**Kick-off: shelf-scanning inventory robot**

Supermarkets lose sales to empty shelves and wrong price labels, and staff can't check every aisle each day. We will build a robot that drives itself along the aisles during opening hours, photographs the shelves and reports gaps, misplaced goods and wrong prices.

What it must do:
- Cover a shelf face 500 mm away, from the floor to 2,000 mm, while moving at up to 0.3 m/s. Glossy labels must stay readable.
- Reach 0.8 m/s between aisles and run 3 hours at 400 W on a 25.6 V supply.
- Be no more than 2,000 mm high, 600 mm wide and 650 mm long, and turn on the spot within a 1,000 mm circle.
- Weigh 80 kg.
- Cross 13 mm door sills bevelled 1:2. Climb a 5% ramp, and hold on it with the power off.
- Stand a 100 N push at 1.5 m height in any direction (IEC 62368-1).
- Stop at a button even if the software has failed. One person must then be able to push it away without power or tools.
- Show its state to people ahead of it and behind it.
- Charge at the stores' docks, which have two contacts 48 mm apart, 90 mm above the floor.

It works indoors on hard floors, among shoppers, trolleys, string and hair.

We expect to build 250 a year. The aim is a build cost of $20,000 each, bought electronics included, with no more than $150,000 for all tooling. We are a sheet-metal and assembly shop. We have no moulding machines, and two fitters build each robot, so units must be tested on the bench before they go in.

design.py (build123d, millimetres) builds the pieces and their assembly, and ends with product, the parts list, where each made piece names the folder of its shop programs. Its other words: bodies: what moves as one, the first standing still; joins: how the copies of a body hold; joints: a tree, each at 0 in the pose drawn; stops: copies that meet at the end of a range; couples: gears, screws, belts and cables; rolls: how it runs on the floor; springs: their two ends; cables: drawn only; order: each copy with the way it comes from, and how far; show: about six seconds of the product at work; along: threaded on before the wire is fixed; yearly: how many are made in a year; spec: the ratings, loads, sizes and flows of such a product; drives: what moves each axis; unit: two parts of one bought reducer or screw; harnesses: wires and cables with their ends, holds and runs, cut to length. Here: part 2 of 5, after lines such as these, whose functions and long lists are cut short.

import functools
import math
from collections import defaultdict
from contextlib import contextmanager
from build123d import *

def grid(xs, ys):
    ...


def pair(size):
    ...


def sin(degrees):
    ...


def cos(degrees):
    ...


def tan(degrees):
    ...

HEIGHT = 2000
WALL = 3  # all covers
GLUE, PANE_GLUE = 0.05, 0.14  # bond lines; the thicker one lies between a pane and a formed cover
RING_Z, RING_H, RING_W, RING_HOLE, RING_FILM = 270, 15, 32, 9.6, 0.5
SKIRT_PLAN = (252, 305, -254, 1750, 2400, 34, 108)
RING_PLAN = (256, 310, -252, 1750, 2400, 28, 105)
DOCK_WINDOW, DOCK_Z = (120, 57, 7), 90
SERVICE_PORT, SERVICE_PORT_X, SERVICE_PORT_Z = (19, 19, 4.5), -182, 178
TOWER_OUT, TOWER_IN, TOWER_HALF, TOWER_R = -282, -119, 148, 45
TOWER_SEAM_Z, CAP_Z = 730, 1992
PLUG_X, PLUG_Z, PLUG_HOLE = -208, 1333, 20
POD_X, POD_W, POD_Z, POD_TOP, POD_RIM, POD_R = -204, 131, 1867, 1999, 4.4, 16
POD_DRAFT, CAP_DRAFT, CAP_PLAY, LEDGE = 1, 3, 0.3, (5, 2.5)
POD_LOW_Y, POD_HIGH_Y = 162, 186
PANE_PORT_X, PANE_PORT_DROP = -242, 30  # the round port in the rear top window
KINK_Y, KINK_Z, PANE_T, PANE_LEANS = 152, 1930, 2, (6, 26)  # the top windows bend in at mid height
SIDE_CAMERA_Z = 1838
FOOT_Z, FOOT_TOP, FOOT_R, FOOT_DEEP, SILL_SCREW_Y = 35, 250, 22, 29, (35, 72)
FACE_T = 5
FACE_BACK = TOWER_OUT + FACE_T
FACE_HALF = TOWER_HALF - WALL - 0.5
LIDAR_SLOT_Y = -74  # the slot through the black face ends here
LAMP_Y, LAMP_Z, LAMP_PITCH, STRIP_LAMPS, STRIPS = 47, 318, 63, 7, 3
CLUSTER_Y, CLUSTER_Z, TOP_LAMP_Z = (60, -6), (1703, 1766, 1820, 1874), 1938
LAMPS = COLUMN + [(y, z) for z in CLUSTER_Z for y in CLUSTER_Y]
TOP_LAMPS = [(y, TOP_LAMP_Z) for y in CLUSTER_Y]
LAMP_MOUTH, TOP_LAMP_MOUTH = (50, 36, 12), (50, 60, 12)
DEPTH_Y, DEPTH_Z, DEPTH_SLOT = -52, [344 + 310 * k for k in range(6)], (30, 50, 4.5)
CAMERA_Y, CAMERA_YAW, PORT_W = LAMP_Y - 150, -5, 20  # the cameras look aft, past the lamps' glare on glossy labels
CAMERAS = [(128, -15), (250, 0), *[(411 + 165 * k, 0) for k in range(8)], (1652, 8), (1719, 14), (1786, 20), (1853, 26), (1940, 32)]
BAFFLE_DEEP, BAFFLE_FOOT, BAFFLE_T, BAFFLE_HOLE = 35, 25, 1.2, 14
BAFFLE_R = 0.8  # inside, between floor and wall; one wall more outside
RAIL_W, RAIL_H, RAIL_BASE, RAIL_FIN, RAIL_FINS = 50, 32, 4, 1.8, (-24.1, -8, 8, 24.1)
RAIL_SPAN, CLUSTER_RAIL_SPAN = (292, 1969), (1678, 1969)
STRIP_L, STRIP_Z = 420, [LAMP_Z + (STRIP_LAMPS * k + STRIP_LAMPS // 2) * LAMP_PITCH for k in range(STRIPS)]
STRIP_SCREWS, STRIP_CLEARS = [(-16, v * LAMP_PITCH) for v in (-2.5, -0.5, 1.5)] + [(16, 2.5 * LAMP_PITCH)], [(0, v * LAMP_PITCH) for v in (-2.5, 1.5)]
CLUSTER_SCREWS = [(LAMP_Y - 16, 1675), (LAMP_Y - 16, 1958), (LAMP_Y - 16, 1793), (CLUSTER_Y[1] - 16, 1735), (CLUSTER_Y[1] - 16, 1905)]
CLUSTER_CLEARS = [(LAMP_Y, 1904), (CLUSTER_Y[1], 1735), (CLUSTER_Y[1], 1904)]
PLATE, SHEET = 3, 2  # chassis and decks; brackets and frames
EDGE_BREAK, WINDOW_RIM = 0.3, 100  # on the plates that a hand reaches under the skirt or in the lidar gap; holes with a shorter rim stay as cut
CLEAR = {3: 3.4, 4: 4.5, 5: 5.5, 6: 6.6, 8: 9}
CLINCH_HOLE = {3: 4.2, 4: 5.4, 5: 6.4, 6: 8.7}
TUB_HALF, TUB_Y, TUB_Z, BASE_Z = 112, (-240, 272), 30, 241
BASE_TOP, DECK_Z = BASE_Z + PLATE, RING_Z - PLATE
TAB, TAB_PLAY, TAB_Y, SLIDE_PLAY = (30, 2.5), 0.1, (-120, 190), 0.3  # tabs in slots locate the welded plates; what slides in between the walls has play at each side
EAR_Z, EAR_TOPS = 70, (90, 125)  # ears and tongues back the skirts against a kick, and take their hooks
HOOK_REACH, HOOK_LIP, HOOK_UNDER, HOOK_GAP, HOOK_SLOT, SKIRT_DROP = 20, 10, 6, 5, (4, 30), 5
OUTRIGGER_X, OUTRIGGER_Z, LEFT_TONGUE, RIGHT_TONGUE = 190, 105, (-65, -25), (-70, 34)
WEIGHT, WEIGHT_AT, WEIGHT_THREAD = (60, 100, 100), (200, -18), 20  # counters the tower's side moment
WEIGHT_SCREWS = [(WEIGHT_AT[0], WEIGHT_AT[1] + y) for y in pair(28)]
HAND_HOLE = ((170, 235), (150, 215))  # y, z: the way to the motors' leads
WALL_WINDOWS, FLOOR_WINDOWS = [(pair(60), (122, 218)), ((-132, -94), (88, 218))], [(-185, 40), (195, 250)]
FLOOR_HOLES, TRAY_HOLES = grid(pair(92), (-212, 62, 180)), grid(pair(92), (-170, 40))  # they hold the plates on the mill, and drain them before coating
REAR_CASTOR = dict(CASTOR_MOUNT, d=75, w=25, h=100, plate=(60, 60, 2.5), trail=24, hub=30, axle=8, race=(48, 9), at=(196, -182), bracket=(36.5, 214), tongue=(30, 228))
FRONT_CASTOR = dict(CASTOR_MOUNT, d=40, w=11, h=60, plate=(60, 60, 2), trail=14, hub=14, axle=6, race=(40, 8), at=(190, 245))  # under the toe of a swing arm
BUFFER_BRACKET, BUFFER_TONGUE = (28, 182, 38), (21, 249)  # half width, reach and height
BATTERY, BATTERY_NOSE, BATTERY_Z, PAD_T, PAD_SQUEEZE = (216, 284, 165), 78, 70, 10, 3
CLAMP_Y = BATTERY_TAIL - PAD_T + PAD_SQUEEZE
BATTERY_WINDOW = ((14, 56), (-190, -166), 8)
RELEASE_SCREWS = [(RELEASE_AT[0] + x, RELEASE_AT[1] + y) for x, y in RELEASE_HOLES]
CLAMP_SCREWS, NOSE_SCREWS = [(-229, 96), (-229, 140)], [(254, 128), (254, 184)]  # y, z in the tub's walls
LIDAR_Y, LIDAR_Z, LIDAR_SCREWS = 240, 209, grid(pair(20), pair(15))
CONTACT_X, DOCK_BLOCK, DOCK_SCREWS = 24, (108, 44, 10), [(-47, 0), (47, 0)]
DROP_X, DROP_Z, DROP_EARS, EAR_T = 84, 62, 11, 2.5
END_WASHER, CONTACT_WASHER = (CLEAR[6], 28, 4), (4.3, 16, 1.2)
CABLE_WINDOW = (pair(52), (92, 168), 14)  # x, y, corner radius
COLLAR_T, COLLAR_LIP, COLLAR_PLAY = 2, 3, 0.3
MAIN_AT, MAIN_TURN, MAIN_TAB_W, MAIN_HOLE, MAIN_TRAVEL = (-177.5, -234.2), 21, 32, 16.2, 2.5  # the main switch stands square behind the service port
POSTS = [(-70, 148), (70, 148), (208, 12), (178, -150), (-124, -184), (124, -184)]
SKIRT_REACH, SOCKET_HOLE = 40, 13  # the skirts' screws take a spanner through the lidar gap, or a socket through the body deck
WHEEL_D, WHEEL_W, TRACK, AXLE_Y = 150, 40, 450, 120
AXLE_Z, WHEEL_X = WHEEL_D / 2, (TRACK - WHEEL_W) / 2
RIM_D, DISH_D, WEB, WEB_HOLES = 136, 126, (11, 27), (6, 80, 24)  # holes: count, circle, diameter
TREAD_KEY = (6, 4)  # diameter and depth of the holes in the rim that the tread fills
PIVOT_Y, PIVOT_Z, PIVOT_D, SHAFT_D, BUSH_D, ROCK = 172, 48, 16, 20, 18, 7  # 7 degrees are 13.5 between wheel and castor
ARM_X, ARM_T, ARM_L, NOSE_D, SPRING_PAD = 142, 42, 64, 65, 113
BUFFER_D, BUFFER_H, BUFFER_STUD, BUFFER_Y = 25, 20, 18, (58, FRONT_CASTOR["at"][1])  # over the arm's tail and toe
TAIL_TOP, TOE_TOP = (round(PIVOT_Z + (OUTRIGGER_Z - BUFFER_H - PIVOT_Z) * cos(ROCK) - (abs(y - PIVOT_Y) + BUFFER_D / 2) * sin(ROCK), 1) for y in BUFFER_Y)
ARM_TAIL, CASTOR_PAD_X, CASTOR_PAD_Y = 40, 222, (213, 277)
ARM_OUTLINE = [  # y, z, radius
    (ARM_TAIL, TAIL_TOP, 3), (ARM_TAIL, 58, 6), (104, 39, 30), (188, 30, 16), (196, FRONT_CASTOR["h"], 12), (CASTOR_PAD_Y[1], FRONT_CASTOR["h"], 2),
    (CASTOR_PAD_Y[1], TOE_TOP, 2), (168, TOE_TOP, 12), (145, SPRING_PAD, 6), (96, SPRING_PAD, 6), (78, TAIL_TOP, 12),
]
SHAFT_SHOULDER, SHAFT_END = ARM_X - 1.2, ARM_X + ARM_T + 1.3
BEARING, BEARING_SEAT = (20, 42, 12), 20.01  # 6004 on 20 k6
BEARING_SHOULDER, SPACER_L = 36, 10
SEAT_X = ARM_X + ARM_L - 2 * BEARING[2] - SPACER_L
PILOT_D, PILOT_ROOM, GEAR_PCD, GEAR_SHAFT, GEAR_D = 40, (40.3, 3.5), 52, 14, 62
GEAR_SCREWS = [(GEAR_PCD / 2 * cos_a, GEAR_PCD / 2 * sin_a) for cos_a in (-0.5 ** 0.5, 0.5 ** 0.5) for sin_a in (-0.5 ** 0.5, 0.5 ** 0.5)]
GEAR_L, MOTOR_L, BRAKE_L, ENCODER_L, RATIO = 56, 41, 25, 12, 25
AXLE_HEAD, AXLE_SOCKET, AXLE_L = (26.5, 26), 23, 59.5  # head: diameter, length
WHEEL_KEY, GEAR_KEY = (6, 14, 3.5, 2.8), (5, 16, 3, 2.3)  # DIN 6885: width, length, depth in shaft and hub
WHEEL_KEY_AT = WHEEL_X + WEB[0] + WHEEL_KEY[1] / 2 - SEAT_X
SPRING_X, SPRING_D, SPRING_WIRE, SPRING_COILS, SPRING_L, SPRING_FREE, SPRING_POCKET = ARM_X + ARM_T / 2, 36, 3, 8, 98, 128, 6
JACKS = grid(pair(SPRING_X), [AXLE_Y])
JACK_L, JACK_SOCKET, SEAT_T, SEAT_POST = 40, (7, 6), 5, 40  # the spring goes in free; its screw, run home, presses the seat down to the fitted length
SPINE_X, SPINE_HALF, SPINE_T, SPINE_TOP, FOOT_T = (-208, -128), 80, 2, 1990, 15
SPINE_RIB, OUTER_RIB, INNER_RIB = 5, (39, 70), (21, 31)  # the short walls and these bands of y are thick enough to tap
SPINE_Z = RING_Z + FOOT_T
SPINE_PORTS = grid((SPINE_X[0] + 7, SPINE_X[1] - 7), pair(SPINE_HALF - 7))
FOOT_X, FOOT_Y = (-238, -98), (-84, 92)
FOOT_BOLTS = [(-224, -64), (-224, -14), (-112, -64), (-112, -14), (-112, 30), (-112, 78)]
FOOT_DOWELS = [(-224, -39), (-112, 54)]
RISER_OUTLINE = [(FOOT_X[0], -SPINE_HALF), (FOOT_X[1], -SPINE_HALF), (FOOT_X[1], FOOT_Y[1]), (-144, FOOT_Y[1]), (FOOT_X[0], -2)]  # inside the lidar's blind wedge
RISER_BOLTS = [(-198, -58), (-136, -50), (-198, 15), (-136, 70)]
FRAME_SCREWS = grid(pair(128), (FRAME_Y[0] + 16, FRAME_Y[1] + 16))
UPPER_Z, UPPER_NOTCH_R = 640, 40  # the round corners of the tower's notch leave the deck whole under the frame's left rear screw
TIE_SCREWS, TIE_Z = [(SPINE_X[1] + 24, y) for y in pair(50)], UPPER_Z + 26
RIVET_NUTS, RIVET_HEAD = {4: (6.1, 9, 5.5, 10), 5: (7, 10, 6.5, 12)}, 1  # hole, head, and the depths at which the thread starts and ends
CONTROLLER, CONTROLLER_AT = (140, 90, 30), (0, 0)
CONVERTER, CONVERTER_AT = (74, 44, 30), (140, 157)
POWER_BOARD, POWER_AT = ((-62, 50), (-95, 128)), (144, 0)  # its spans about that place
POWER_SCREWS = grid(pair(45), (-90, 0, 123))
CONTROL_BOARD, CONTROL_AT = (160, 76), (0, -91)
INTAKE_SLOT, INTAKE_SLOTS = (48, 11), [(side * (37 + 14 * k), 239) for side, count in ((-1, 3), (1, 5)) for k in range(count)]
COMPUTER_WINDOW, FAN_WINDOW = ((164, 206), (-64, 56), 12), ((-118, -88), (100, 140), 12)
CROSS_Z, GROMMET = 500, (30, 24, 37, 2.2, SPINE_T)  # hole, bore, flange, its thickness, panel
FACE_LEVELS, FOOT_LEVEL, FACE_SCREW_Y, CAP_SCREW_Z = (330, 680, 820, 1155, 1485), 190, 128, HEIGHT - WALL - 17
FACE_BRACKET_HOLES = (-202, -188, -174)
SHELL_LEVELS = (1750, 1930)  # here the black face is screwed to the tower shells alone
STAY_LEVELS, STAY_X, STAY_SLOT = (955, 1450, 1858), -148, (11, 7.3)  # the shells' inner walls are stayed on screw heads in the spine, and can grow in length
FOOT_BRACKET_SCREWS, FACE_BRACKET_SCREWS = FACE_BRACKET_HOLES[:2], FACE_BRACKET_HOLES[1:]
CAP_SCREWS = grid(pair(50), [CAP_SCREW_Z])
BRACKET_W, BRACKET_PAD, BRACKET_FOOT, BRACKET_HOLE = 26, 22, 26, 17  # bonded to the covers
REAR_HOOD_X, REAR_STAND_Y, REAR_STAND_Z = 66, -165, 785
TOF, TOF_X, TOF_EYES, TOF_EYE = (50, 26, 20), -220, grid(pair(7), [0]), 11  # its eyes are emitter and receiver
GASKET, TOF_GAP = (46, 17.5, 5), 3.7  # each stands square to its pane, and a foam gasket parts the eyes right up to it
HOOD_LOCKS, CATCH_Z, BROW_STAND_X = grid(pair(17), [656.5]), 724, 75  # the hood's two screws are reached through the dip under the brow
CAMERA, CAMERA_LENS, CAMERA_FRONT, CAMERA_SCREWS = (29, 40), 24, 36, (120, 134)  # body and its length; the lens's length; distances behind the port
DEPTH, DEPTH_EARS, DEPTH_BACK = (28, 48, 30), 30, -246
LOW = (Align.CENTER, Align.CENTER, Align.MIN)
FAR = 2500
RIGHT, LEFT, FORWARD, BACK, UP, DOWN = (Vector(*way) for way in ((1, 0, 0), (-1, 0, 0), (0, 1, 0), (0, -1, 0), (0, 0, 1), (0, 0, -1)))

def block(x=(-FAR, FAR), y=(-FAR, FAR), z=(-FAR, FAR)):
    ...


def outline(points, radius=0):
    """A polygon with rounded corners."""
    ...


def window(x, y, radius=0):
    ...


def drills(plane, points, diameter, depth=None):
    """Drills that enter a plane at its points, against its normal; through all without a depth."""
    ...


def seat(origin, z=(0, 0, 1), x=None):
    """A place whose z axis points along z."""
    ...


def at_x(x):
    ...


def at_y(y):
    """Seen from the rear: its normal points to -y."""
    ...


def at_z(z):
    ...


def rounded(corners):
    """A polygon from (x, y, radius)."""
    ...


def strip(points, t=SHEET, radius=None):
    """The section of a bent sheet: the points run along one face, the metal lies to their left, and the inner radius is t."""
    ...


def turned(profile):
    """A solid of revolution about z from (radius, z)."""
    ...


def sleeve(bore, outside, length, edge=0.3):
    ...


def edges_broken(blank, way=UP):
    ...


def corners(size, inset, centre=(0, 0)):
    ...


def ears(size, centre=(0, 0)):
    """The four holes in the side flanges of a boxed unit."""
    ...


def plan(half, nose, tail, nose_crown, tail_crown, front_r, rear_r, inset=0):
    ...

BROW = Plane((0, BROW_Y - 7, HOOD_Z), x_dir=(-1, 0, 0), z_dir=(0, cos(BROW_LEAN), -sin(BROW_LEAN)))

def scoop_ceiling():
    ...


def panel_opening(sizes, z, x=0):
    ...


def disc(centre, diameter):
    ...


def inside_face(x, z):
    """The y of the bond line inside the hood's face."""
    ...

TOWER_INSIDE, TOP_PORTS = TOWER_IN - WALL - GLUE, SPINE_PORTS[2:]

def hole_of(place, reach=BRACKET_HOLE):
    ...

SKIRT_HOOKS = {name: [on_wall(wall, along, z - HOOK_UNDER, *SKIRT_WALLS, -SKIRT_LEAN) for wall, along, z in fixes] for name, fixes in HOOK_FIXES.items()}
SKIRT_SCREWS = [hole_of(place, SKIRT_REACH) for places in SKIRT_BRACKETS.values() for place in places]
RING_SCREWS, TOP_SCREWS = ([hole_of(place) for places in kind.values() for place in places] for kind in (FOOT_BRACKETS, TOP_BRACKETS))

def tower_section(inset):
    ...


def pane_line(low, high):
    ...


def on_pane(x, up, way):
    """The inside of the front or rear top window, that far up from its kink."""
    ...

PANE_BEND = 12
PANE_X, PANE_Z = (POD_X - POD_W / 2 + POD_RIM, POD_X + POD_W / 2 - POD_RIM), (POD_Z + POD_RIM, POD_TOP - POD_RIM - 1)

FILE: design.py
def make_top_window():
    with BuildPart() as pane:
        extrude(at_x(PANE_X[0] + 0.4) * strip(pane_line(KINK_Z - PANE_Z[0] - 0.5, PANE_Z[1] - KINK_Z - 0.5)[::-1], PANE_T, PANE_BEND), amount=PANE_X[1] - PANE_X[0] - 0.8)
        fillet([e for e in pane.edges() if abs(e.length - PANE_T) < 0.01], POD_R - POD_RIM + 1)
    return pane.part


PANE_PORT = on_pane(PANE_PORT_X, -PANE_PORT_DROP, -1).offset(PANE_T)  # closed by a plug


def make_rear_top_window():
    with BuildPart() as pane:
        add(make_top_window().mirror(Plane.XZ))
        add(drills(PANE_PORT, [(0, 0)], PLUG_HOLE, PANE_T), mode=Mode.SUBTRACT)
    return pane.part


def frame_tube(inset, draft):
    """Along y through a window frame; it widens forward by the draft."""
    with BuildPart() as tube:
        for y in (TOWER_HALF - 20, POD_HIGH_Y + 6):
            grow = (y - KINK_Y) * tan(draft) - inset
            with BuildSketch(at_y(y)):
                add(window((POD_X - POD_W / 2 - grow, POD_X + POD_W / 2 + grow), (POD_Z - grow, POD_TOP + grow), POD_R + grow))
        loft(ruled=True)
    return tube.part


def before_pane(back):
    low, kink, high = [(y - back, z) for y, z in pane_line(70, 72)]
    return extrude(at_x(POD_X) * rounded([(*low, 0), (*kink, PANE_BEND + PANE_T), (*high, 0), (250, high[1], 0), (250, low[1], 0)]), amount=POD_W, both=True, mode=Mode.PRIVATE)


def behind_ledge():
    return frame_tube(POD_RIM, -POD_DRAFT) - before_pane(LEDGE[1])


def make_front_window_frame():
    """The overhanging frame of a top window."""
    with BuildPart() as frame:
        add(frame_tube(0, -POD_DRAFT))
        split(bisect_by=Plane((0, POD_LOW_Y, POD_Z), z_dir=(0, POD_Z - HEIGHT, POD_HIGH_Y - POD_LOW_Y)))
        fillet(frame.faces().sort_by(Axis.Y)[-1].edges(), 1.5)
        add([frame_tube(POD_RIM, POD_DRAFT) & before_pane(0), behind_ledge(), frame_tube(POD_RIM + LEDGE[0], POD_DRAFT)], mode=Mode.SUBTRACT)
        extrude(tower_section(-GLUE), amount=FAR, mode=Mode.SUBTRACT)
    return frame.part


def make_rear_window_frame():
    with BuildPart() as frame:
        add(make_front_window_frame().mirror(Plane.XZ))
    return frame.part


def cap_body(inset):
    with BuildPart() as body:
        for z in (CAP_Z - 10, HEIGHT - inset):
            less = inset + CAP_PLAY + (z - CAP_Z) * tan(CAP_DRAFT)
            x, y = (TOWER_OUT + less, TOWER_IN - less), TOWER_HALF - less
            with BuildSketch(at_z(z)):
                add(rounded([(x[0], -y, 8 - less), (x[1], -y, TOWER_R - less), (x[1], y, TOWER_R - less), (x[0], y, 8 - less)]))
        loft(ruled=True)
        fillet(body.edges().group_by(Axis.Z)[-1], 6 - inset)
    return body.part


def make_tower_cap():
    with BuildPart() as cap:
        add(cap_body(0))
        split(bisect_by=at_z(CAP_Z))
        add(cap_body(WALL), mode=Mode.SUBTRACT)
    return cap.part


def make_foot_frame():
    with BuildPart() as frame:
        extrude(at_x(TOWER_OUT - 1) * strip([(-TOWER_HALF, FOOT_TOP), (-TOWER_HALF, FOOT_Z), (TOWER_HALF, FOOT_Z), (TOWER_HALF, FOOT_TOP)], WALL, FOOT_R - WALL), amount=FOOT_DEEP)
    return frame.part


def face_openings(z):
    """The lamp, depth sensor and camera openings between two heights, as (sizes, y, z)."""
    found = [(LAMP_MOUTH, *at) for at in LAMPS] + [(TOP_LAMP_MOUTH, *at) for at in TOP_LAMPS] + [(DEPTH_SLOT, DEPTH_Y, h) for h in DEPTH_Z]
    found += [((PORT_W, PORT_W + 2 + round(0.8 * abs(tilt)), PORT_W / 2 - 1), CAMERA_Y, h) for h, tilt in CAMERAS]
    return [opening for opening in found if z[0] < opening[2] < z[1]]


FACE_Z, FACE_CHAMFER, COUNTERSINK = (RING_Z + 2, CAP_Z - 0.6), 1.5, 9.1
FACE_SCREWS, FOOT_SCREWS = grid(pair(FACE_SCREW_Y), (*FACE_LEVELS, *SHELL_LEVELS, CAP_SCREW_Z)), grid(pair(FACE_SCREW_Y), [FOOT_LEVEL]) + grid(SILL_SCREW_Y, [FOOT_Z + WALL + BRACKET_HOLE])


def face_outline():
    return window(pair(FACE_HALF), FACE_Z, 2)


def foot_panel_outline():
    low, radius, top = FOOT_Z + WALL + 0.5, FOOT_R - WALL - 0.5, FACE_Z[0] - 0.6
    return rounded([(-FACE_HALF, top, 1), (-FACE_HALF, low, radius), (FACE_HALF, low, radius), (FACE_HALF, FOOT_TOP, 2), (LIDAR_SLOT_Y, FOOT_TOP, 8), (LIDAR_SLOT_Y, top, 1)])


def black_panel(shape, openings, screws):
    with BuildPart() as panel:
        with BuildSketch(at_x(TOWER_OUT)):
            add(shape)
            add([panel_opening(sizes, z, y) for sizes, y, z in openings], mode=Mode.SUBTRACT)
        extrude(amount=FACE_T)
        chamfer([e for wire in panel.faces().sort_by(Axis.X)[0].inner_wires() for e in wire.edges()], FACE_CHAMFER)
        with Locations(*[seat((TOWER_OUT, y, z), (-1, 0, 0)) for y, z in screws]):
            CounterSinkHole(CLEAR[4] / 2, COUNTERSINK / 2, FACE_T + 1, 90)
    return panel.part


def make_sensor_face():
    return black_panel(face_outline(), face_openings(FACE_Z), FACE_SCREWS)


def make_foot_panel():
    return black_panel(foot_panel_outline(), face_openings((0, FACE_Z[0])), FOOT_SCREWS)


CUP_DEEP, CUP_FLOOR = 12, 3
CUP_PROFILE = [(2.75, 0), (15, 0), (15, CUP_DEEP), (11, CUP_DEEP), (11, CUP_FLOOR), (2.75, CUP_FLOOR)]


def make_plug_cup():
    """Bonded behind a tower port; a screw through its floor holds the shell."""
    return turned(CUP_PROFILE)


SIDE_CAMERA = Plane((TOWER_IN + 17, 0, SIDE_CAMERA_Z - 8), x_dir=(0, 1, 0), z_dir=(cos(40), 0, -sin(40)))
SIDE_HOOD_SCREWS = [(y, SIDE_CAMERA_Z + 10) for y in pair(sum(INNER_RIB) / 2)]


def make_side_camera_hood():
    with BuildPart() as hood:
        with BuildSketch(at_x(SPINE_X[1])):
            with Locations((0, SIDE_CAMERA_Z + 10)):
                RectangleRounded(24, 48, 11)
        extrude(amount=40)
        split(bisect_by=SIDE_CAMERA.offset(-8), keep=Keep.BOTTOM)
        split(bisect_by=Plane((TOWER_IN, 0, SIDE_CAMERA_Z + 34), z_dir=(cos(32), 0, sin(32))), keep=Keep.BOTTOM)
        extrude(at_x(SPINE_X[1]) * window(pair(INNER_RIB[1] + 1), (SIDE_CAMERA_Z - 6, SIDE_CAMERA_Z + 26), 5), amount=EAR_T)
        add(drills(SIDE_CAMERA, [(0, 0)], 14.2), mode=Mode.SUBTRACT)
        add(drills(Plane.YZ, SIDE_HOOD_SCREWS, CLEAR[3]), mode=Mode.SUBTRACT)
    return hood.part


def baffle_room(mouth, grow, low):
    """The inside of a lamp's funnel, grown by a wall for its outside."""
    with BuildPart() as room:
        with BuildSketch(at_z(low)):
            RectangleRounded(BAFFLE_FOOT + 2 * grow, BAFFLE_FOOT + 2 * grow, 10 + grow)
        with BuildSketch(at_z(BAFFLE_DEEP)):
            RectangleRounded(mouth[0] + 2 * grow, mouth[1] + 2 * grow, mouth[2] + grow)
        loft(ruled=True)
        fillet(room.faces().sort_by(Axis.Z)[0].edges(), BAFFLE_R + grow)
    return room.part


def baffle(mouth):
    with BuildPart() as funnel:
        add(baffle_room(mouth, BAFFLE_T, 0))
        add(baffle_room(mouth, 0, BAFFLE_T), mode=Mode.SUBTRACT)
        Cylinder(BAFFLE_HOLE / 2, BAFFLE_T, align=LOW, mode=Mode.SUBTRACT)
    return funnel.part


def make_lamp_baffle():
    return baffle(LAMP_MOUTH)


def make_top_lamp_baffle():
    return baffle(TOP_LAMP_MOUTH)


# ---------------------------------------------------------------- pieces: welded chassis
MOTOR_WINDOW, MOTOR_END = (AXLE_Y - 37, AXLE_Y + 39), ARM_X - GEAR_L - MOTOR_L  # the gearmotors swing here


def tab_span(middle, play=0):
    return [middle + s for s in pair(TAB[0] / 2 + play)]


def hook_slot(hook, y):
    x = hole_of(hook, HOOK_REACH)[0]
    return panel_opening((*HOOK_SLOT, 1), y, x)


def tub_floor_blank():
    with BuildPart() as floor:
        with BuildSketch(at_z(TUB_Z)):
            add([window(pair(TUB_HALF - PLATE), TUB_Y), *(window(pair(TUB_HALF - PLATE + TAB[1]), tab_span(y)) for y in TAB_Y)])
            add([*(window(pair(78), y, 16) for y in FLOOR_WINDOWS), *(window((side * (MOTOR_END - 3), side * FAR), MOTOR_WINDOW, 8) for side in (-1, 1))], mode=Mode.SUBTRACT)
        extrude(amount=PLATE)
    return floor.part


def make_tub_floor():
    with BuildPart() as floor:
        add(edges_broken(tub_floor_blank()))
        with Locations(*[seat((*hole, TUB_Z), DOWN) for hole in FLOOR_HOLES]):
            CounterSinkHole(CLEAR[5] / 2, CLEAR[5] / 2 + EDGE_BREAK, PLATE + 1, 90)
    return floor.part


def tub_wall_blank():
    slots = grid(TAB_Y, [TUB_Z]) + grid((0, BUFFER_Y[1]), [OUTRIGGER_Z]) + [(REAR_CASTOR["at"][1], REAR_CASTOR["h"])]
    rear, front, top = *MOTOR_WINDOW, AXLE_Z + 48
    motor_way = rounded([(rear, 0, 0), (rear, top, 24), (front, top, 24), (front, AXLE_Z - 3, 24), (front - 27, 0, 0)])  # it leaves a web round the cross shaft
    with BuildPart() as wall:
        with BuildSketch(Plane.YZ):
            add([window(TUB_Y, (TUB_Z, BASE_Z), 2), *(window(tab_span(y), (BASE_Z, BASE_Z + TAB[1])) for y in TAB_Y)])
            for skirt, top in zip(("Rear skirt", "Front skirt"), EAR_TOPS):
                end, notch = (hole_of(SKIRT_HOOKS[skirt][0], reach)[1] for reach in (HOOK_GAP, HOOK_REACH))
                add(window((0, end), (EAR_Z, top), 2))
                add(panel_opening((HOOK_SLOT[0], 2 * HOOK_UNDER, 1), EAR_Z, notch), mode=Mode.SUBTRACT)
            add([motor_way, window(*HAND_HOLE, 24), *(window(y, z, 16) for y, z in WALL_WINDOWS)], mode=Mode.SUBTRACT)
            add([window(tab_span(y, TAB_PLAY), (z - TAB_PLAY, z + PLATE + TAB_PLAY)) for y, z in slots], mode=Mode.SUBTRACT)
        extrude(amount=PLATE / 2, both=True)
        add(drills(Plane.YZ, [(PIVOT_Y, PIVOT_Z)], SHAFT_D + 0.2) + drills(Plane.YZ, CLAMP_SCREWS + NOSE_SCREWS, 6.2), mode=Mode.SUBTRACT)
    return wall.part


def make_tub_wall():
    return edges_broken(tub_wall_blank(), RIGHT)


def base_deck_blank():
    with BuildPart() as deck:
        with BuildSketch(at_z(BASE_Z)):
            add(plan(*SKIRT_PLAN, WALL + 4))
            add(window(pair(27), (LIDAR_Y - 27, FAR), 20), mode=Mode.SUBTRACT)
            add(window((-FAR, SPINE_X[1] + 2), (-SPINE_HALF - 52, -SPINE_HALF), 8), mode=Mode.SUBTRACT)
            add(window(*CABLE_WINDOW), mode=Mode.SUBTRACT)
            add(outline([(-84, -205), (84, -205), (84, 92), (66, 92), (66, 55), (-84, 55)], 8), mode=Mode.SUBTRACT)  # the brake cable rises in its nose
            add([window((side * (TUB_HALF - PLATE - TAB_PLAY), side * (TUB_HALF + TAB_PLAY)), tab_span(y, TAB_PLAY)) for side, y in grid((-1, 1), TAB_Y)], mode=Mode.SUBTRACT)
        extrude(amount=PLATE)
        for points, diameter in ((POSTS + RISER_BOLTS + JACKS, CLINCH_HOLE[6]), (RELEASE_SCREWS, CLINCH_HOLE[4]), (SKIRT_SCREWS, CLEAR[4] + 0.3)):
            add(drills(Plane.XY, points, diameter), mode=Mode.SUBTRACT)
    return deck.part


def make_base_deck():
    return edges_broken(base_deck_blank())


MAIN_SWITCH = Plane((*MAIN_AT, SERVICE_PORT_Z), x_dir=(cos(MAIN_TURN), -sin(MAIN_TURN), 0), z_dir=(-sin(MAIN_TURN), -cos(MAIN_TURN), 0))


def make_main_switch_tab():
    with BuildPart() as tab:
        with BuildSketch(MAIN_SWITCH):
            add(window(pair(MAIN_TAB_W / 2), (-MAIN_TAB_W / 2, BASE_Z - SERVICE_PORT_Z), 2))
            Circle(MAIN_HOLE / 2, mode=Mode.SUBTRACT)
        extrude(amount=-PLATE)
    return tab.part


def channel(half, z, gusset, tongue, reach):
    """A channel that stands out from the tub's right wall; its flanges rise as gussets, and its floor runs on as a tongue."""
    with BuildPart() as part:
        extrude(at_x(TUB_HALF) * strip([(-half, BASE_Z), (-half, z), (half, z), (half, BASE_Z)], PLATE), amount=200)
        extrude(Plane.XZ * outline([(0, 0), (gusset[0][0], 0), *gusset, (gusset[-1][0], 300), (0, 300)]), amount=FAR, both=True, mode=Mode.INTERSECT)
        extrude(at_z(z) * window((gusset[0][0] - 10, reach), tongue, 5), amount=PLATE)
        extrude(at_z(z) * window((TUB_HALF - TAB[1], TUB_HALF), tab_span(0)), amount=PLATE)
    return part.part


def camera_place(z, tilt):
    """At a camera's port, x pointing in."""
    return Pos(TOWER_OUT, 0, z) * Rot(0, tilt, 0)


def camera_screws(z, tilt):
    return [(TOWER_OUT + u * cos(tilt), z - u * sin(tilt)) for u in CAMERA_SCREWS]


def outrigger(tongue, reach):
    with BuildPart() as part:
        add(channel(SPINE_HALF, OUTRIGGER_Z, [(OUTRIGGER_X, 160), (236, 206)], tongue, reach))
        add(drills(Plane.XY, [(SPRING_X, BUFFER_Y[0])], CLEAR[6]), mode=Mode.SUBTRACT)
    return part.part


def make_right_outrigger():
    hook = SKIRT_HOOKS["Right skirt"][0]
    with BuildPart() as part:
        add(outrigger(RIGHT_TONGUE, hole_of(hook, HOOK_GAP)[0]))
        extrude(hook_slot(hook, WEIGHT_AT[1]), amount=FAR, mode=Mode.SUBTRACT)
        add(drills(Plane.XY, WEIGHT_SCREWS, CLEAR[8]), mode=Mode.SUBTRACT)
    return part.part


def make_counterweight():
    with BuildPart() as weight:
        Box(*WEIGHT, align=LOW)
        for _, y in WEIGHT_SCREWS:
            add(blind_thread(Plane((0, y - WEIGHT_AT[1], 0), z_dir=DOWN), (0, 0), 8, WEIGHT_THREAD), mode=Mode.SUBTRACT)
    return weight.part


def make_left_outrigger():
    with BuildPart() as part:
        add(outrigger(LEFT_TONGUE, -FACE_BACK - 2).mirror(Plane.YZ))
        add(drills(Plane.XZ, grid(FOOT_BRACKET_SCREWS, [FOOT_LEVEL]), CLEAR[4]), mode=Mode.SUBTRACT)
        add(drills(at_y(-SPINE_HALF), camera_screws(*CAMERAS[0]), 3, PLATE), mode=Mode.SUBTRACT)
    return part.part


def castor_bolts(castor):
    return grid([castor["at"][0] + s for s in pair(castor["pitch"][1] / 2)], pair(castor["pitch"][0] / 2))


def make_rear_castor_bracket():
    castor = REAR_CASTOR
    half, reach = castor["bracket"]
    top = castor["h"] + 2 * half - 18
    with BuildPart() as bracket:
        add(channel(half, castor["h"], [(reach, castor["h"] + 22), (TUB_HALF + 25, top)], pair(castor["tongue"][0]), castor["tongue"][1]))
        split(bisect_by=at_z(top), keep=Keep.BOTTOM)
        add(drills(Plane.XY, castor_bolts(castor), CLEAR[castor["bolt"]]), mode=Mode.SUBTRACT)
    return bracket.part


def make_buffer_bracket():
    """Carries the buffer over a swing arm's toe; its tongue takes a skirt's hook."""
    half, reach, high = BUFFER_BRACKET
    with BuildPart() as bracket:
        add(channel(half, OUTRIGGER_Z, [(reach, OUTRIGGER_Z + 22), (TUB_HALF + 25, OUTRIGGER_Z + high)], pair(BUFFER_TONGUE[0]), BUFFER_TONGUE[1]))
        split(bisect_by=at_z(OUTRIGGER_Z + high), keep=Keep.BOTTOM)
        add(drills(Plane.XY, [(SPRING_X, 0)], CLEAR[6]), mode=Mode.SUBTRACT)
        extrude(hook_slot(SKIRT_HOOKS["Right skirt"][1], 0), amount=FAR, mode=Mode.SUBTRACT)
    return bracket.part


def battery_tray_blank():
    with BuildPart() as tray:
        extrude(Plane.YZ * strip([(BATTERY_NOSE, BATTERY_Z + 26), (BATTERY_NOSE, BATTERY_Z), (CLAMP_Y, BATTERY_Z), (CLAMP_Y, TUB_Z + PLATE + 6)]), amount=TUB_HALF - PLATE - 0.2, both=True)
        for y in ((-180, -80), (-50, 50)):
            extrude(window(pair(75), y, 14), amount=FAR, mode=Mode.SUBTRACT)
        add(drills(Plane.XY, TRAY_HOLES, CLEAR[5]), mode=Mode.SUBTRACT)
    return tray.part


def make_battery_tray():
    return edges_broken(battery_tray_blank())


SHAFT_PROFILE = [(SHAFT_D / 2, 0), (SHAFT_D / 2, SHAFT_SHOULDER), (PIVOT_D / 2 - 0.03, SHAFT_SHOULDER), (PIVOT_D / 2 - 0.03, SHAFT_END - 1), (PIVOT_D / 2 - 0.6, SHAFT_END)]
END_THREAD = 14  # depth of M6 in the ends of cross shaft and axles


def blind_thread(plane, point, thread, depth):
    """A tapped hole with the drill's run-out under it."""
    pitch = {3: 0.5, 4: 0.7, 5: 0.8, 6: 1, 8: 1.25}[thread]
    return drills(plane, [point], thread, depth) + drills(plane, [point], round(thread - pitch + 0.01, 1), depth + 2.5 * pitch)


def make_cross_shaft():
    with BuildPart() as shaft:
        add(turned([(0, -SHAFT_END), *[(r, -z) for r, z in SHAFT_PROFILE[:0:-1]], *SHAFT_PROFILE[1:], (0, SHAFT_END)]))
        for side in (-1, 1):
            add(blind_thread(Plane((0, 0, side * SHAFT_END), z_dir=(0, 0, side)), (0, 0), 6, END_THREAD), mode=Mode.SUBTRACT)
    return shaft.part


# ---------------------------------------------------------------- pieces: drives
def arm_outline():
    return rounded(ARM_OUTLINE)


def castor_pad():
    return window(CASTOR_PAD_Y, (FRONT_CASTOR["h"], TOE_TOP), 2)


CASTOR_PAD_HOLES = [(x, FRONT_CASTOR["at"][1] + y) for x, y in castor_bolts(FRONT_CASTOR)]


def make_right_swing_arm():
    axle = [(AXLE_Y, AXLE_Z)]
    with BuildPart() as arm:
        extrude(at_x(ARM_X) * arm_outline(), amount=ARM_T)
        extrude(at_x(ARM_X) * disc(axle[0], NOSE_D), amount=ARM_L)
        extrude(at_x(ARM_X) * castor_pad(), amount=CASTOR_PAD_X - ARM_X)
        add(drills(Plane.YZ, axle, BEARING_SHOULDER), mode=Mode.SUBTRACT)
        add(drills(at_x(ARM_X + ARM_L), axle, BEARING[1], ARM_X + ARM_L - SEAT_X), mode=Mode.SUBTRACT)  # 42 H7
        add(drills(at_x(ARM_X + PILOT_ROOM[1]), axle, *PILOT_ROOM), mode=Mode.SUBTRACT)  # the gearbox centres itself on the axle
        add(drills(Plane.YZ, [(AXLE_Y + y, AXLE_Z + z) for y, z in GEAR_SCREWS], CLEAR[5]), mode=Mode.SUBTRACT)
        add(drills(Plane.YZ, [(PIVOT_Y, PIVOT_Z)], BUSH_D), mode=Mode.SUBTRACT)
        add(drills(Plane.XY, CASTOR_PAD_HOLES, FRONT_CASTOR["bolt"]), mode=Mode.SUBTRACT)  # tapped
        add(drills(at_z(SPRING_PAD), [(SPRING_X, AXLE_Y)], SPRING_D + 1, SPRING_POCKET), mode=Mode.SUBTRACT)
        mouths = arm.edges().filter_by(GeomType.CIRCLE).filter_by(lambda e: abs(2 * e.radius - BUSH_D) < 0.01 or abs(2 * e.radius - BEARING[1]) < 0.01 and e.arc_center.X > SEAT_X + 1)
        chamfer(mouths, 0.5)
    return arm.part


def make_left_swing_arm():
    with BuildPart() as arm:
        add(make_right_swing_arm().mirror(Plane.YZ))
    return arm.part


SEAT_L = 2 * BEARING[2] + SPACER_L
AXLE_PROFILE = [(AXLE_HEAD[0] / 2, 0), (BEARING_SEAT / 2, 0), (BEARING_SEAT / 2, SEAT_L), (BEARING[0] / 2 - 0.015, SEAT_L + 0.5), (BEARING[0] / 2 - 0.015, AXLE_L - 0.6), (BEARING[0] / 2 - 0.6, AXLE_L)]
GEAR_KEYWAY = 19.5

def make_axle():
    """z = 0 at the shoulder; the head takes the gearbox shaft."""
    head, mouth = -AXLE_HEAD[1], GEAR_SHAFT / 2
    with BuildPart() as axle:
        add(turned([(0, head + AXLE_SOCKET), (mouth, head + AXLE_SOCKET), (mouth, head + 0.5), (mouth + 0.5, head), (AXLE_HEAD[0] / 2, head), *AXLE_PROFILE, (0, AXLE_L)]))
        add(block((0, mouth + GEAR_KEY[3]), pair(GEAR_KEY[0] / 2), (head, head + GEAR_KEYWAY)), mode=Mode.SUBTRACT)
        with BuildSketch(at_x(BEARING[0] / 2 - WHEEL_KEY[2])):
            with Locations((0, WHEEL_KEY_AT)):
                SlotOverall(WHEEL_KEY[1], WHEEL_KEY[0], rotation=90)
        extrude(amount=5, mode=Mode.SUBTRACT)
        add(blind_thread(at_z(AXLE_L), (0, 0), 6, END_THREAD), mode=Mode.SUBTRACT)
    return axle.part


INNER_SPACER, OUTER_SPACER, POST = (20.2, 26, SPACER_L), (36, 41.8, SPACER_L), (CLEAR[6], 20, DECK_Z - BASE_TOP)  # bore, outside, length


def make_inner_spacer():
    return sleeve(*INNER_SPACER)


def make_outer_spacer():
    return sleeve(*OUTER_SPACER)


def make_deck_post():
    return sleeve(*POST)


def make_bearing_retainer():
    with BuildPart() as plate:
        Cylinder(NOSE_D / 2, SHEET, align=LOW)
        Hole(BEARING_SHOULDER / 2)
        with Locations(*GEAR_SCREWS):
            Hole(CLEAR[5] / 2)
    return plate.part


def make_end_washer():
    with BuildPart() as washer:
        Cylinder(END_WASHER[1] / 2, END_WASHER[2], align=LOW)
        Hole(END_WASHER[0] / 2)
    return washer.part


TREAD_KEYS = [Plane(place * seat((0, 0, sum(WEB) / 2), RIGHT)) for place in PolarLocations(RIM_D / 2, WEB_HOLES[0], 180 / WEB_HOLES[0])]


def tread_keys():
    return [peg for plane in TREAD_KEYS for peg in drills(plane.offset(1), [(0, 0)], TREAD_KEY[0], TREAD_KEY[1] + 1)]


def make_wheel_hub():
    bore, dish, rim = BEARING[0] / 2, DISH_D / 2, RIM_D / 2
    with BuildPart() as hub:
        add(turned([(bore, WEB[0] + 0.5), (bore + 0.5, WEB[0]), (dish, WEB[0]), (dish, 0), (rim, 0), (rim, WHEEL_W), (dish, WHEEL_W), (dish, WEB[1]), (bore, WEB[1])]))
        add(block((0, bore + WHEEL_KEY[3]), pair(WHEEL_KEY[0] / 2)), mode=Mode.SUBTRACT)
        with PolarLocations(WEB_HOLES[1] / 2, WEB_HOLES[0]):
            Hole(WEB_HOLES[2] / 2)
        add(tread_keys(), mode=Mode.SUBTRACT)
    return hub.part


def make_tyre():
    edge = WHEEL_D / 2 - 0.6  # crowned
    with BuildPart() as tyre:
        with BuildSketch(Plane.XZ):
            add(rounded([(RIM_D / 2, 0, 0), (edge, 0, 4), (WHEEL_D / 2, WHEEL_W / 2, 0), (edge, WHEEL_W, 4), (RIM_D / 2, WHEEL_W, 0)]))
        revolve(axis=Axis.Z)
        add(tread_keys())
    return tyre.part


def make_suspension_spring():
    # The coils are drawn as their envelope
    with BuildPart() as spring:
        Cylinder(SPRING_D / 2, SPRING_L, align=LOW)
        Hole(SPRING_D / 2 - SPRING_WIRE)
    return spring.part


SEAT_PROFILE = [(0, -SEAT_POST), (12.5, -SEAT_POST), (13.5, 1 - SEAT_POST), (13.5, 0), (SPRING_D / 2, 0), (SPRING_D / 2, SEAT_T)]
JACK_MOUTH = 5


def make_spring_seat():
    """Its post guides the spring; it rocks on its screw's tip."""
    socket, floor = JACK_SOCKET[0] / 2, SEAT_T - JACK_SOCKET[1]
    with BuildPart() as post:
        add(turned([*SEAT_PROFILE, (JACK_MOUTH, SEAT_T), (socket, SEAT_T - JACK_MOUTH + socket), (socket, floor), (0, floor)]))
    return post.part


# ---------------------------------------------------------------- pieces: in the base
def make_battery_clamp():
    half = TUB_HALF - PLATE - SLIDE_PLAY
    with BuildPart() as clamp:
        extrude(at_z(CLAMP_SCREWS[0][1] - 15) * strip([(half, TUB_Y[0]), (half, CLAMP_Y), (-half, CLAMP_Y), (-half, TUB_Y[0])]), amount=CLAMP_SCREWS[1][1] - CLAMP_SCREWS[0][1] + 30)
        add(drills(Plane.YZ, CLAMP_SCREWS, CLINCH_HOLE[5]), mode=Mode.SUBTRACT)
    return clamp.part


def make_battery_pad():
    with BuildPart() as pad:
        extrude(at_y(CLAMP_Y) * window(pair(90), (CLAMP_SCREWS[0][1], CLAMP_SCREWS[1][1]), 6), amount=-PAD_T)
    return pad.part


DROP_SCREWS = [(side * DROP_X + s, DROP_Z) for side in (-1, 1) for s in pair(DROP_EARS)]


def make_nose_plate():
    """Carries the dock contacts, the floor sensors and, on its top flange, the lidar."""
    half, front = TUB_HALF - PLATE - SLIDE_PLAY, TUB_Y[1]
    with BuildPart() as plate:
        extrude(at_z(TUB_Z + 17) * strip([(half, front - 30), (half, front), (-half, front), (-half, front - 30)]), amount=147)
        extrude(Plane.YZ * strip([(front, 150), (front, LIDAR_Z), (LIDAR_Y - 26, LIDAR_Z)]), amount=30, both=True)
        add(drills(Plane.YZ, NOSE_SCREWS, CLINCH_HOLE[5]), mode=Mode.SUBTRACT)
        add(drills(Plane.XY, [(x, LIDAR_Y + y) for x, y in LIDAR_SCREWS], CLEAR[3]), mode=Mode.SUBTRACT)
        extrude(Plane.XZ * window(pair(CONTACT_X + 15), (DOCK_Z - 15, DOCK_Z + 45), 8), amount=-FAR, mode=Mode.SUBTRACT)
        add(drills(Plane.XZ, [(x, DOCK_Z + z) for x, z in DOCK_SCREWS], CLEAR[4]), mode=Mode.SUBTRACT)
        add(drills(Plane.XZ, DROP_SCREWS, CLINCH_HOLE[3]), mode=Mode.SUBTRACT)
        add(drills(Plane.XZ, [(x, DROP_Z) for x in pair(DROP_X)], 12.4), mode=Mode.SUBTRACT)
    return plate.part


CONTACT_SHANK, CONTACT_KNURL, CONTACT_L = 12, 12.1, DOCK_BLOCK[2] - 0.1  # the knurl keeps it from turning; its washer nips the block as it comes down on the copper
CONTACT_PROFILE = [(0, 3), (12, 3), (13, 2), (13, 0), (CONTACT_KNURL / 2, 0), (CONTACT_KNURL / 2, 0.5 - CONTACT_L), (CONTACT_KNURL / 2 - 0.5, -CONTACT_L), (0, -CONTACT_L)]
CONTACT_THREAD, DOCK_COUNTERBORE = 8, (8.5, 6)


def make_dock_block():
    with BuildPart() as insulator:
        with BuildSketch():
            RectangleRounded(*DOCK_BLOCK[:2], 4)
        extrude(amount=DOCK_BLOCK[2])
        add(drills(Plane.XY, grid(pair(CONTACT_X), [0]), CONTACT_SHANK), mode=Mode.SUBTRACT)
        with Locations(*[(x, y, DOCK_BLOCK[2]) for x, y in DOCK_SCREWS]):
            CounterBoreHole(CLEAR[4] / 2, DOCK_COUNTERBORE[0] / 2, DOCK_COUNTERBORE[1])
    return insulator.part


def make_dock_contact():
    with BuildPart() as contact:
        add(turned(CONTACT_PROFILE))
        add(blind_thread(Plane((0, 0, -DOCK_BLOCK[2]), z_dir=(0, 0, -1)), (0, 0), 4, CONTACT_THREAD), mode=Mode.SUBTRACT)
    return contact.part


# ---------------------------------------------------------------- pieces: tower structure
RISER_T, RISER_COUNTERBORE, FOOT_COUNTERBORE, DOWEL_D = DECK_Z - BASE_TOP, (11, 11), (14, 8.5), 8


def riser_outline():
    return outline(RISER_OUTLINE, 6)


def make_tower_riser():
    with BuildPart() as riser:
        extrude(at_z(BASE_TOP) * riser_outline(), amount=RISER_T)
        with Locations(*[(x, y, DECK_Z) for x, y in RISER_BOLTS]):
            CounterBoreHole(CLEAR[6] / 2, RISER_COUNTERBORE[0] / 2, RISER_COUNTERBORE[1])
        add(drills(Plane.XY, FOOT_BOLTS + FOOT_DOWELS, 8), mode=Mode.SUBTRACT)
        for point in camera_screws(*CAMERAS[1]):
            add(blind_thread(at_y(-SPINE_HALF), point, 3, 6), mode=Mode.SUBTRACT)
    return riser.part


def tower_foot_outline():
    return window(FOOT_X, FOOT_Y, 6)


def make_tower_foot():
    with BuildPart() as foot:
        extrude(at_z(RING_Z) * tower_foot_outline(), amount=FOOT_T)
        with Locations(*[seat((x, y, RING_Z), (0, 0, -1)) for x, y in SPINE_PORTS]):
            CounterBoreHole(CLEAR[8] / 2, FOOT_COUNTERBORE[0] / 2, FOOT_COUNTERBORE[1])
        add(drills(Plane.XY, FOOT_BOLTS, CLEAR[8]), mode=Mode.SUBTRACT)
        add(drills(Plane.XY, FOOT_DOWELS, DOWEL_D + 0.1), mode=Mode.SUBTRACT)
    return foot.part


SPINE_THREAD = 16
TOF_FOOT_Z, LOW_TOF_FOOT_Z, DEPTH_FOOT = 1936, 1870, 62
TOF_FOOT_SCREWS = (-187, -174)
RAIL_SCREWS, CLUSTER_RAIL_SCREWS = [(LAMP_Y, z + v) for z in STRIP_Z for _, v in STRIP_CLEARS] + CLUSTER_CLEARS[:1], CLUSTER_CLEARS[1:]


def spine_section():
    with BuildSketch() as void:
        add(window((SPINE_X[0] + SPINE_T, SPINE_X[1] - SPINE_T), pair(SPINE_HALF - SPINE_RIB)))
        for x, band in (((SPINE_X[0], SPINE_X[0] + SPINE_RIB), OUTER_RIB), ((SPINE_X[1] - SPINE_RIB, SPINE_X[1]), INNER_RIB)):
            add([window(x, (way * band[0], way * band[1]), 1.5) for way in (-1, 1)], mode=Mode.SUBTRACT)
        with Locations(*SPINE_PORTS):
            RectangleRounded(14, 14, 4, mode=Mode.SUBTRACT)
    with BuildSketch() as section:
        add(window(SPINE_X, pair(SPINE_HALF), 4))
        add(void.sketch, mode=Mode.SUBTRACT)
        with Locations(*SPINE_PORTS):  # screw ports at the core size of M8
            Circle(3.4, mode=Mode.SUBTRACT)
    return section.sketch


def spine_holes():
    """(plane, points, diameter) for each face; 3 and 4 are tapped."""
    rear, front = at_y(-SPINE_HALF), Plane((0, SPINE_HALF, 0), x_dir=(-1, 0, 0), z_dir=(0, 1, 0))
    inner, outer = at_x(SPINE_X[1]), Plane((SPINE_X[0], 0, 0), x_dir=(0, -1, 0), z_dir=(-1, 0, 0))
    flipped = lambda points: [(-u, v) for u, v in points]
    both = grid(FACE_BRACKET_SCREWS, FACE_LEVELS) + grid(PLUG_BRACKET_SCREWS, [PLUG_Z]) + grid([STAY_X], STAY_LEVELS)
    return [
        (rear, both, 4), (front, flipped(both), 4),
        (rear, [p for camera in CAMERAS[2:] for p in camera_screws(*camera)] + grid(TOF_FOOT_SCREWS, [TOF_FOOT_Z]), 3),
        (front, flipped(grid(TOF_FOOT_SCREWS, (TOF_FOOT_Z, LOW_TOF_FOOT_Z))), 3),
        (outer, flipped(RAIL_SCREWS + CAP_SCREWS), 4), (outer, flipped(CLUSTER_RAIL_SCREWS), RIVET_NUTS[4][0]),
        (outer, flipped([(DEPTH_Y + s, z + DEPTH_FOOT) for z in DEPTH_Z for s in pair(8)]), 3),
        (outer, [(0, CROSS_Z)], GROMMET[0]), (inner, [(0, CROSS_Z)], GROMMET[0]),
        (inner, [(y, TIE_Z) for _, y in TIE_SCREWS], RIVET_NUTS[5][0]), (inner, SIDE_HOOD_SCREWS, 3), (inner, [(0, SIDE_CAMERA_Z + 15)], 24),
    ]


def make_spine():
    with BuildPart() as spine:
        extrude(at_z(SPINE_Z) * spine_section(), amount=SPINE_TOP - SPINE_Z)
        add(drills(at_z(SPINE_Z + SPINE_THREAD), SPINE_PORTS, 8, SPINE_THREAD) + drills(at_z(SPINE_TOP), TOP_PORTS, 8, SPINE_THREAD), mode=Mode.SUBTRACT)
        add([hole for plane, points, diameter in spine_holes() for hole in drills(plane, points, diameter, SPINE_RIB + 1)], mode=Mode.SUBTRACT)
    return spine.part


RAIL_X = SPINE_X[0] - RAIL_H
LAMP_BOARD_SCREWS = [(LAMP_Y - u, z + v) for z in STRIP_Z for u, v in STRIP_SCREWS] + CLUSTER_SCREWS


def rail_section(y):
    with BuildSketch() as section:
        add(window((RAIL_X, RAIL_X + RAIL_BASE), (y - RAIL_W / 2, y + RAIL_W / 2)))
        for fin in RAIL_FINS:
            add(window((RAIL_X, SPINE_X[0]), (y + fin - RAIL_FIN / 2, y + fin + RAIL_FIN / 2)))
        fillet(section.vertices().group_by(Axis.X)[1], 1.5)
    return section.sketch


def lamp_rail(y, span):
    mine = lambda points: [p for p in points if abs(p[0] - y) < RAIL_W / 2]
    with BuildPart() as rail:
        extrude(at_z(span[0]) * rail_section(y), amount=span[1] - span[0])
        add(drills(Plane.YZ, mine(RAIL_SCREWS + CLUSTER_RAIL_SCREWS), CLEAR[4]), mode=Mode.SUBTRACT)
        add(drills(Plane.YZ, mine(LAMP_BOARD_SCREWS), 3), mode=Mode.SUBTRACT)
    return rail.part


def make_lamp_rail():
    return lamp_rail(LAMP_Y, RAIL_SPAN)


def make_cluster_rail():
    return lamp_rail(CLUSTER_Y[1], CLUSTER_RAIL_SPAN)


CAMERA_SEAT = Plane((CAMERA_FRONT * cos(CAMERA_YAW), CAMERA_Y - CAMERA_LENS / 2 * sin(CAMERA_YAW), 0), x_dir=(0, 0, 1), z_dir=(-cos(CAMERA_YAW), sin(CAMERA_YAW), 0))
CAMERA_HOLES = [(10, 10), (-10, -10)]


def make_camera_bracket():
    """Its bend turns the camera away from the lamps, with the lens behind the middle of the port."""
    centre = CAMERA_SEAT.origin
    root = centre.X + (-SPINE_HALF - SHEET - centre.Y) * tan(CAMERA_YAW)
    tip = (centre.X - 16 * sin(CAMERA_YAW), centre.Y - 16 * cos(CAMERA_YAW))
    with BuildPart() as bracket:
        extrude(strip([tip, (root, -SPINE_HALF - SHEET), (CAMERA_SCREWS[1] + 6, -SPINE_HALF - SHEET)]), amount=15, both=True)
        add(drills(CAMERA_SEAT, [(0, 0)], 16) + drills(CAMERA_SEAT.offset(SHEET), CAMERA_HOLES, CLEAR[3], SHEET), mode=Mode.SUBTRACT)
        add(drills(Plane.XZ, grid(CAMERA_SCREWS, [0]), CLEAR[3]), mode=Mode.SUBTRACT)
    return bracket.part


def make_depth_bracket():
    face, leg = SPINE_X[0] - SHEET, DEPTH_FOOT - 14
    with BuildPart() as bracket:
        extrude(Plane.XZ * strip([(face, DEPTH_FOOT + 7), (face, leg), (DEPTH_BACK, leg), (DEPTH_BACK, -DEPTH_EARS - 6)]), amount=DEPTH[0] / 2, both=True)
        add(drills(Plane.YZ, grid(pair(8), [DEPTH_FOOT]), CLEAR[3]) + drills(Plane.YZ, grid([0], pair(DEPTH_EARS)), CLINCH_HOLE[3]), mode=Mode.SUBTRACT)
        extrude(Plane.YZ * window(pair(9), pair(10), 2), amount=-FAR, mode=Mode.SUBTRACT)
    return bracket.part


def make_face_bracket():
    with BuildPart() as bracket:
        extrude(strip([(FACE_BACK + SHEET, FACE_SCREW_Y + 9), (FACE_BACK + SHEET, SPINE_HALF), (FACE_BRACKET_SCREWS[1] + 7, SPINE_HALF)], PLATE), amount=BRACKET_W / 2, both=True)
        add(drills(Plane.XZ, grid(FACE_BRACKET_HOLES, [0]), CLEAR[4]) + drills(Plane.YZ, [(FACE_SCREW_Y, 0)], CLINCH_HOLE[4]), mode=Mode.SUBTRACT)
    return bracket.part


PLUG_BRACKET_SCREWS, CUP_Y = (-174, -162), TOWER_HALF - WALL - CUP_DEEP


def make_plug_bracket():
    web = PLUG_X + 17
    with BuildPart() as bracket:
        extrude(strip([(PLUG_X - 12, CUP_Y - PLATE), (web, CUP_Y - PLATE), (web, SPINE_HALF), (PLUG_BRACKET_SCREWS[1] + 6, SPINE_HALF)], PLATE), amount=BRACKET_W / 2, both=True)
        add(drills(Plane.XZ, grid(PLUG_BRACKET_SCREWS, [0]), CLEAR[4]) + drills(Plane.XZ, [(PLUG_X, 0)], CLINCH_HOLE[4]), mode=Mode.SUBTRACT)
    return bracket.part


def behind_pane(pane):
    """The back of the navigation sensor that looks through the origin of a pane's inside; its socket faces the right."""
    return Plane(pane.origin, x_dir=RIGHT, z_dir=pane.z_dir).offset(-TOF_GAP - TOF[2])


TOP_TOF, REAR_TOP_TOF = (behind_pane(on_pane(TOF_X, 26, way)) for way in (1, -1))
LOW_TOF, REAR_TOF = behind_pane(on_pane(TOF_X, -24, 1)), behind_pane(Plane(scoop_ceiling().location * Pos(0, -1, PANE_GLUE)))
BROW_TOF = behind_pane(Plane(BROW.location * Pos(0, 31)))
TOF_HOLES, TOF_THREAD, TOF_SEAT = grid([0], pair(7)), 6, 13  # tapped in the sensor's back, clear of its socket


def along_seat(plane, s):
    """The y and z of a point that far up a sensor's seat."""
    point = plane.origin + plane.y_dir * math.copysign(1, plane.y_dir.Z) * s
    return (point.Y, point.Z)


def sensor_bracket(plane, points, foot_holes):
    with BuildPart() as bracket:
        extrude(at_x(plane.origin.X) * strip(points), amount=TOF[0] / 2, both=True)
        add(drills(plane, TOF_HOLES, CLEAR[3], SHEET) + foot_holes, mode=Mode.SUBTRACT)
    return bracket.part


def tower_sensor_bracket(plane, foot_z):
    """Its seat stands beside the spine, and ends short of the sensor's plug."""
    knee, foot, x = along_seat(plane, -TOF_SEAT - 5), SPINE_HALF + SHEET, (TOF_X - 12, TOF_FOOT_SCREWS[1] + 7)
    with BuildPart() as bracket:
        extrude(at_x(x[0]) * strip([(foot, foot_z - 7), (foot, knee[1]), knee, along_seat(plane, TOF_SEAT)]), amount=x[1] - x[0])
        extrude(window((TOF_X + TOF[0] / 2 - 3, 0), (foot + 18, FAR), 6), amount=FAR, mode=Mode.SUBTRACT)
        add(drills(plane, TOF_HOLES, CLEAR[3], SHEET) + drills(Plane.XZ, grid(TOF_FOOT_SCREWS, [foot_z]), CLEAR[3]), mode=Mode.SUBTRACT)
    return bracket.part


def make_top_sensor_bracket():
    return tower_sensor_bracket(TOP_TOF, TOF_FOOT_Z)


def make_rear_top_sensor_bracket():
    with BuildPart() as bracket:
        add(make_top_sensor_bracket().mirror(Plane.XZ))
    return bracket.part


def make_low_sensor_bracket():
    return tower_sensor_bracket(LOW_TOF, LOW_TOF_FOOT_Z)


def make_sensor_gasket():
    with BuildPart() as gasket:
        with BuildSketch():
            RectangleRounded(*GASKET[:2], 5)
            with Locations(*TOF_EYES):
                Circle(TOF_EYE / 2, mode=Mode.SUBTRACT)
        extrude(amount=GASKET[2])
    return gasket.part


BROW_KNEE = along_seat(BROW_TOF, -22)
BROW_SENSOR_SCREWS, REAR_SENSOR_SCREWS = grid(pair(15), [BROW_KNEE[0] - 18]), grid(pair(15), [REAR_STAND_Z - 22])
BROW_BACK = BROW.offset(-WALL - GLUE)
STAND_KNEE = along_seat(BROW_BACK, -3)
BROW_STAND_SCREWS, CATCH_Y = grid(pair(BROW_STAND_X), [STAND_KNEE[0] - BRACKET_HOLE]), BROW_KNEE[0] - SHEET


def make_brow_sensor_bracket():
    return sensor_bracket(BROW_TOF, [(BROW_KNEE[0] - 26, UPPER_Z), (BROW_KNEE[0], UPPER_Z), BROW_KNEE, along_seat(BROW_TOF, TOF_SEAT)], drills(Plane.XY, BROW_SENSOR_SCREWS, CLEAR[4]) + drills(Plane.XZ, HOOD_LOCKS, 5.5))


def make_brow_stand():
    with BuildPart() as stand:
        extrude(Plane.YZ * strip([(STAND_KNEE[0] - BRACKET_FOOT, UPPER_Z), (STAND_KNEE[0], UPPER_Z), STAND_KNEE, along_seat(BROW_BACK, BRACKET_PAD)]), amount=BRACKET_W / 2, both=True)
        add(drills(Plane.XY, [(0, BROW_STAND_SCREWS[0][1])], 5.5), mode=Mode.SUBTRACT)
    return stand.part


def make_hood_catch():
    """Bonded inside the hood's face; it reaches over the brow sensor and is screwed to that sensor's bracket."""
    pad = [(inside_face(TOF[0] / 2, z), z) for z in (CATCH_Z + BRACKET_PAD, CATCH_Z)]
    with BuildPart() as catch:
        extrude(Plane.YZ * strip([*pad, (CATCH_Y, CATCH_Z), (CATCH_Y, HOOD_LOCKS[0][1] - 8)][::-1]), amount=TOF[0] / 2, both=True)
        add(drills(Plane.XZ, HOOD_LOCKS, CLINCH_HOLE[4]), mode=Mode.SUBTRACT)
    return catch.part


def make_rear_sensor_bracket():
    reach = (REAR_STAND_Y - REAR_TOF.origin.Y) / abs(REAR_TOF.y_dir.Y)
    return sensor_bracket(REAR_TOF, [along_seat(REAR_TOF, TOF_SEAT), along_seat(REAR_TOF, -reach), (REAR_STAND_Y, REAR_STAND_Z - 32)], drills(Plane.XZ, REAR_SENSOR_SCREWS, CLEAR[4]))


# ---------------------------------------------------------------- pieces: body frame
BOARD_STANDOFFS = [(POWER_AT[0] + x, POWER_AT[1] + y) for x, y in POWER_SCREWS] + corners(CONTROL_BOARD, 5, CONTROL_AT) + grid([CONTROL_AT[0]], [CONTROL_AT[1] + s for s in pair(CONTROL_BOARD[1] / 2 - 5)])
STANDOFF_HOLE, BODY_DECK_NUTS = 4.2, RING_SCREWS + ears(CONTROLLER, CONTROLLER_AT) + ears(CONVERTER, CONVERTER_AT)


def body_deck_blank():
    with BuildPart() as deck:
        with BuildSketch(at_z(DECK_Z)):
            add(plan(*RING_PLAN, 11))
            add([window(*CABLE_WINDOW), window(*BATTERY_WINDOW)], mode=Mode.SUBTRACT)
            add(window((-172, SPINE_X[1] + 2), (-SPINE_HALF - 50, FOOT_Y[0]), 8), mode=Mode.SUBTRACT)
            with Locations(*INTAKE_SLOTS):
                SlotOverall(*INTAKE_SLOT, rotation=90, mode=Mode.SUBTRACT)
        extrude(amount=PLATE)
        for points, diameter in (([(0, LIDAR_Y)], 50), (POSTS, CLEAR[6]), (FOOT_BOLTS + FOOT_DOWELS, 9.5), (SKIRT_SCREWS + JACKS, SOCKET_HOLE), (FRAME_SCREWS, CLINCH_HOLE[5]), (BOARD_STANDOFFS, STANDOFF_HOLE), (BODY_DECK_NUTS, CLINCH_HOLE[4])):
            add(drills(Plane.XY, points, diameter), mode=Mode.SUBTRACT)
    return deck.part


def make_body_deck():
    return edges_broken(body_deck_blank())


def collar(opening, low, high):
    """Lines a window from the underside of one deck to the top of another, and keeps cables off the cut edges."""
    x, y, radius = opening
    grown = lambda by: window((x[0] - by, x[1] + by), (y[0] - by, y[1] + by), radius + by)
    with BuildPart() as liner:
        extrude(at_z(high) * grown(COLLAR_LIP), amount=COLLAR_T)
        extrude(at_z(high) * grown(-COLLAR_PLAY), amount=low - high - COLLAR_T)
        extrude(grown(-COLLAR_PLAY - COLLAR_T), amount=FAR, mode=Mode.SUBTRACT)
        ends = liner.faces().sort_by(Axis.Z)
        fillet([edge for face in (ends[0], ends[-1]) for edge in face.inner_wires()[0].edges()], 1.2)
    return liner.part


def make_base_cable_collar():
    return collar(CABLE_WINDOW, BASE_Z, RING_Z)


def make_battery_cable_collar():
    return collar(BATTERY_WINDOW, DECK_Z, RING_Z)


def make_computer_cable_collar():
    return collar(COMPUTER_WINDOW, UPPER_Z - PLATE, UPPER_Z)


def make_fan_cable_collar():
    return collar(FAN_WINDOW, UPPER_Z - PLATE, UPPER_Z)
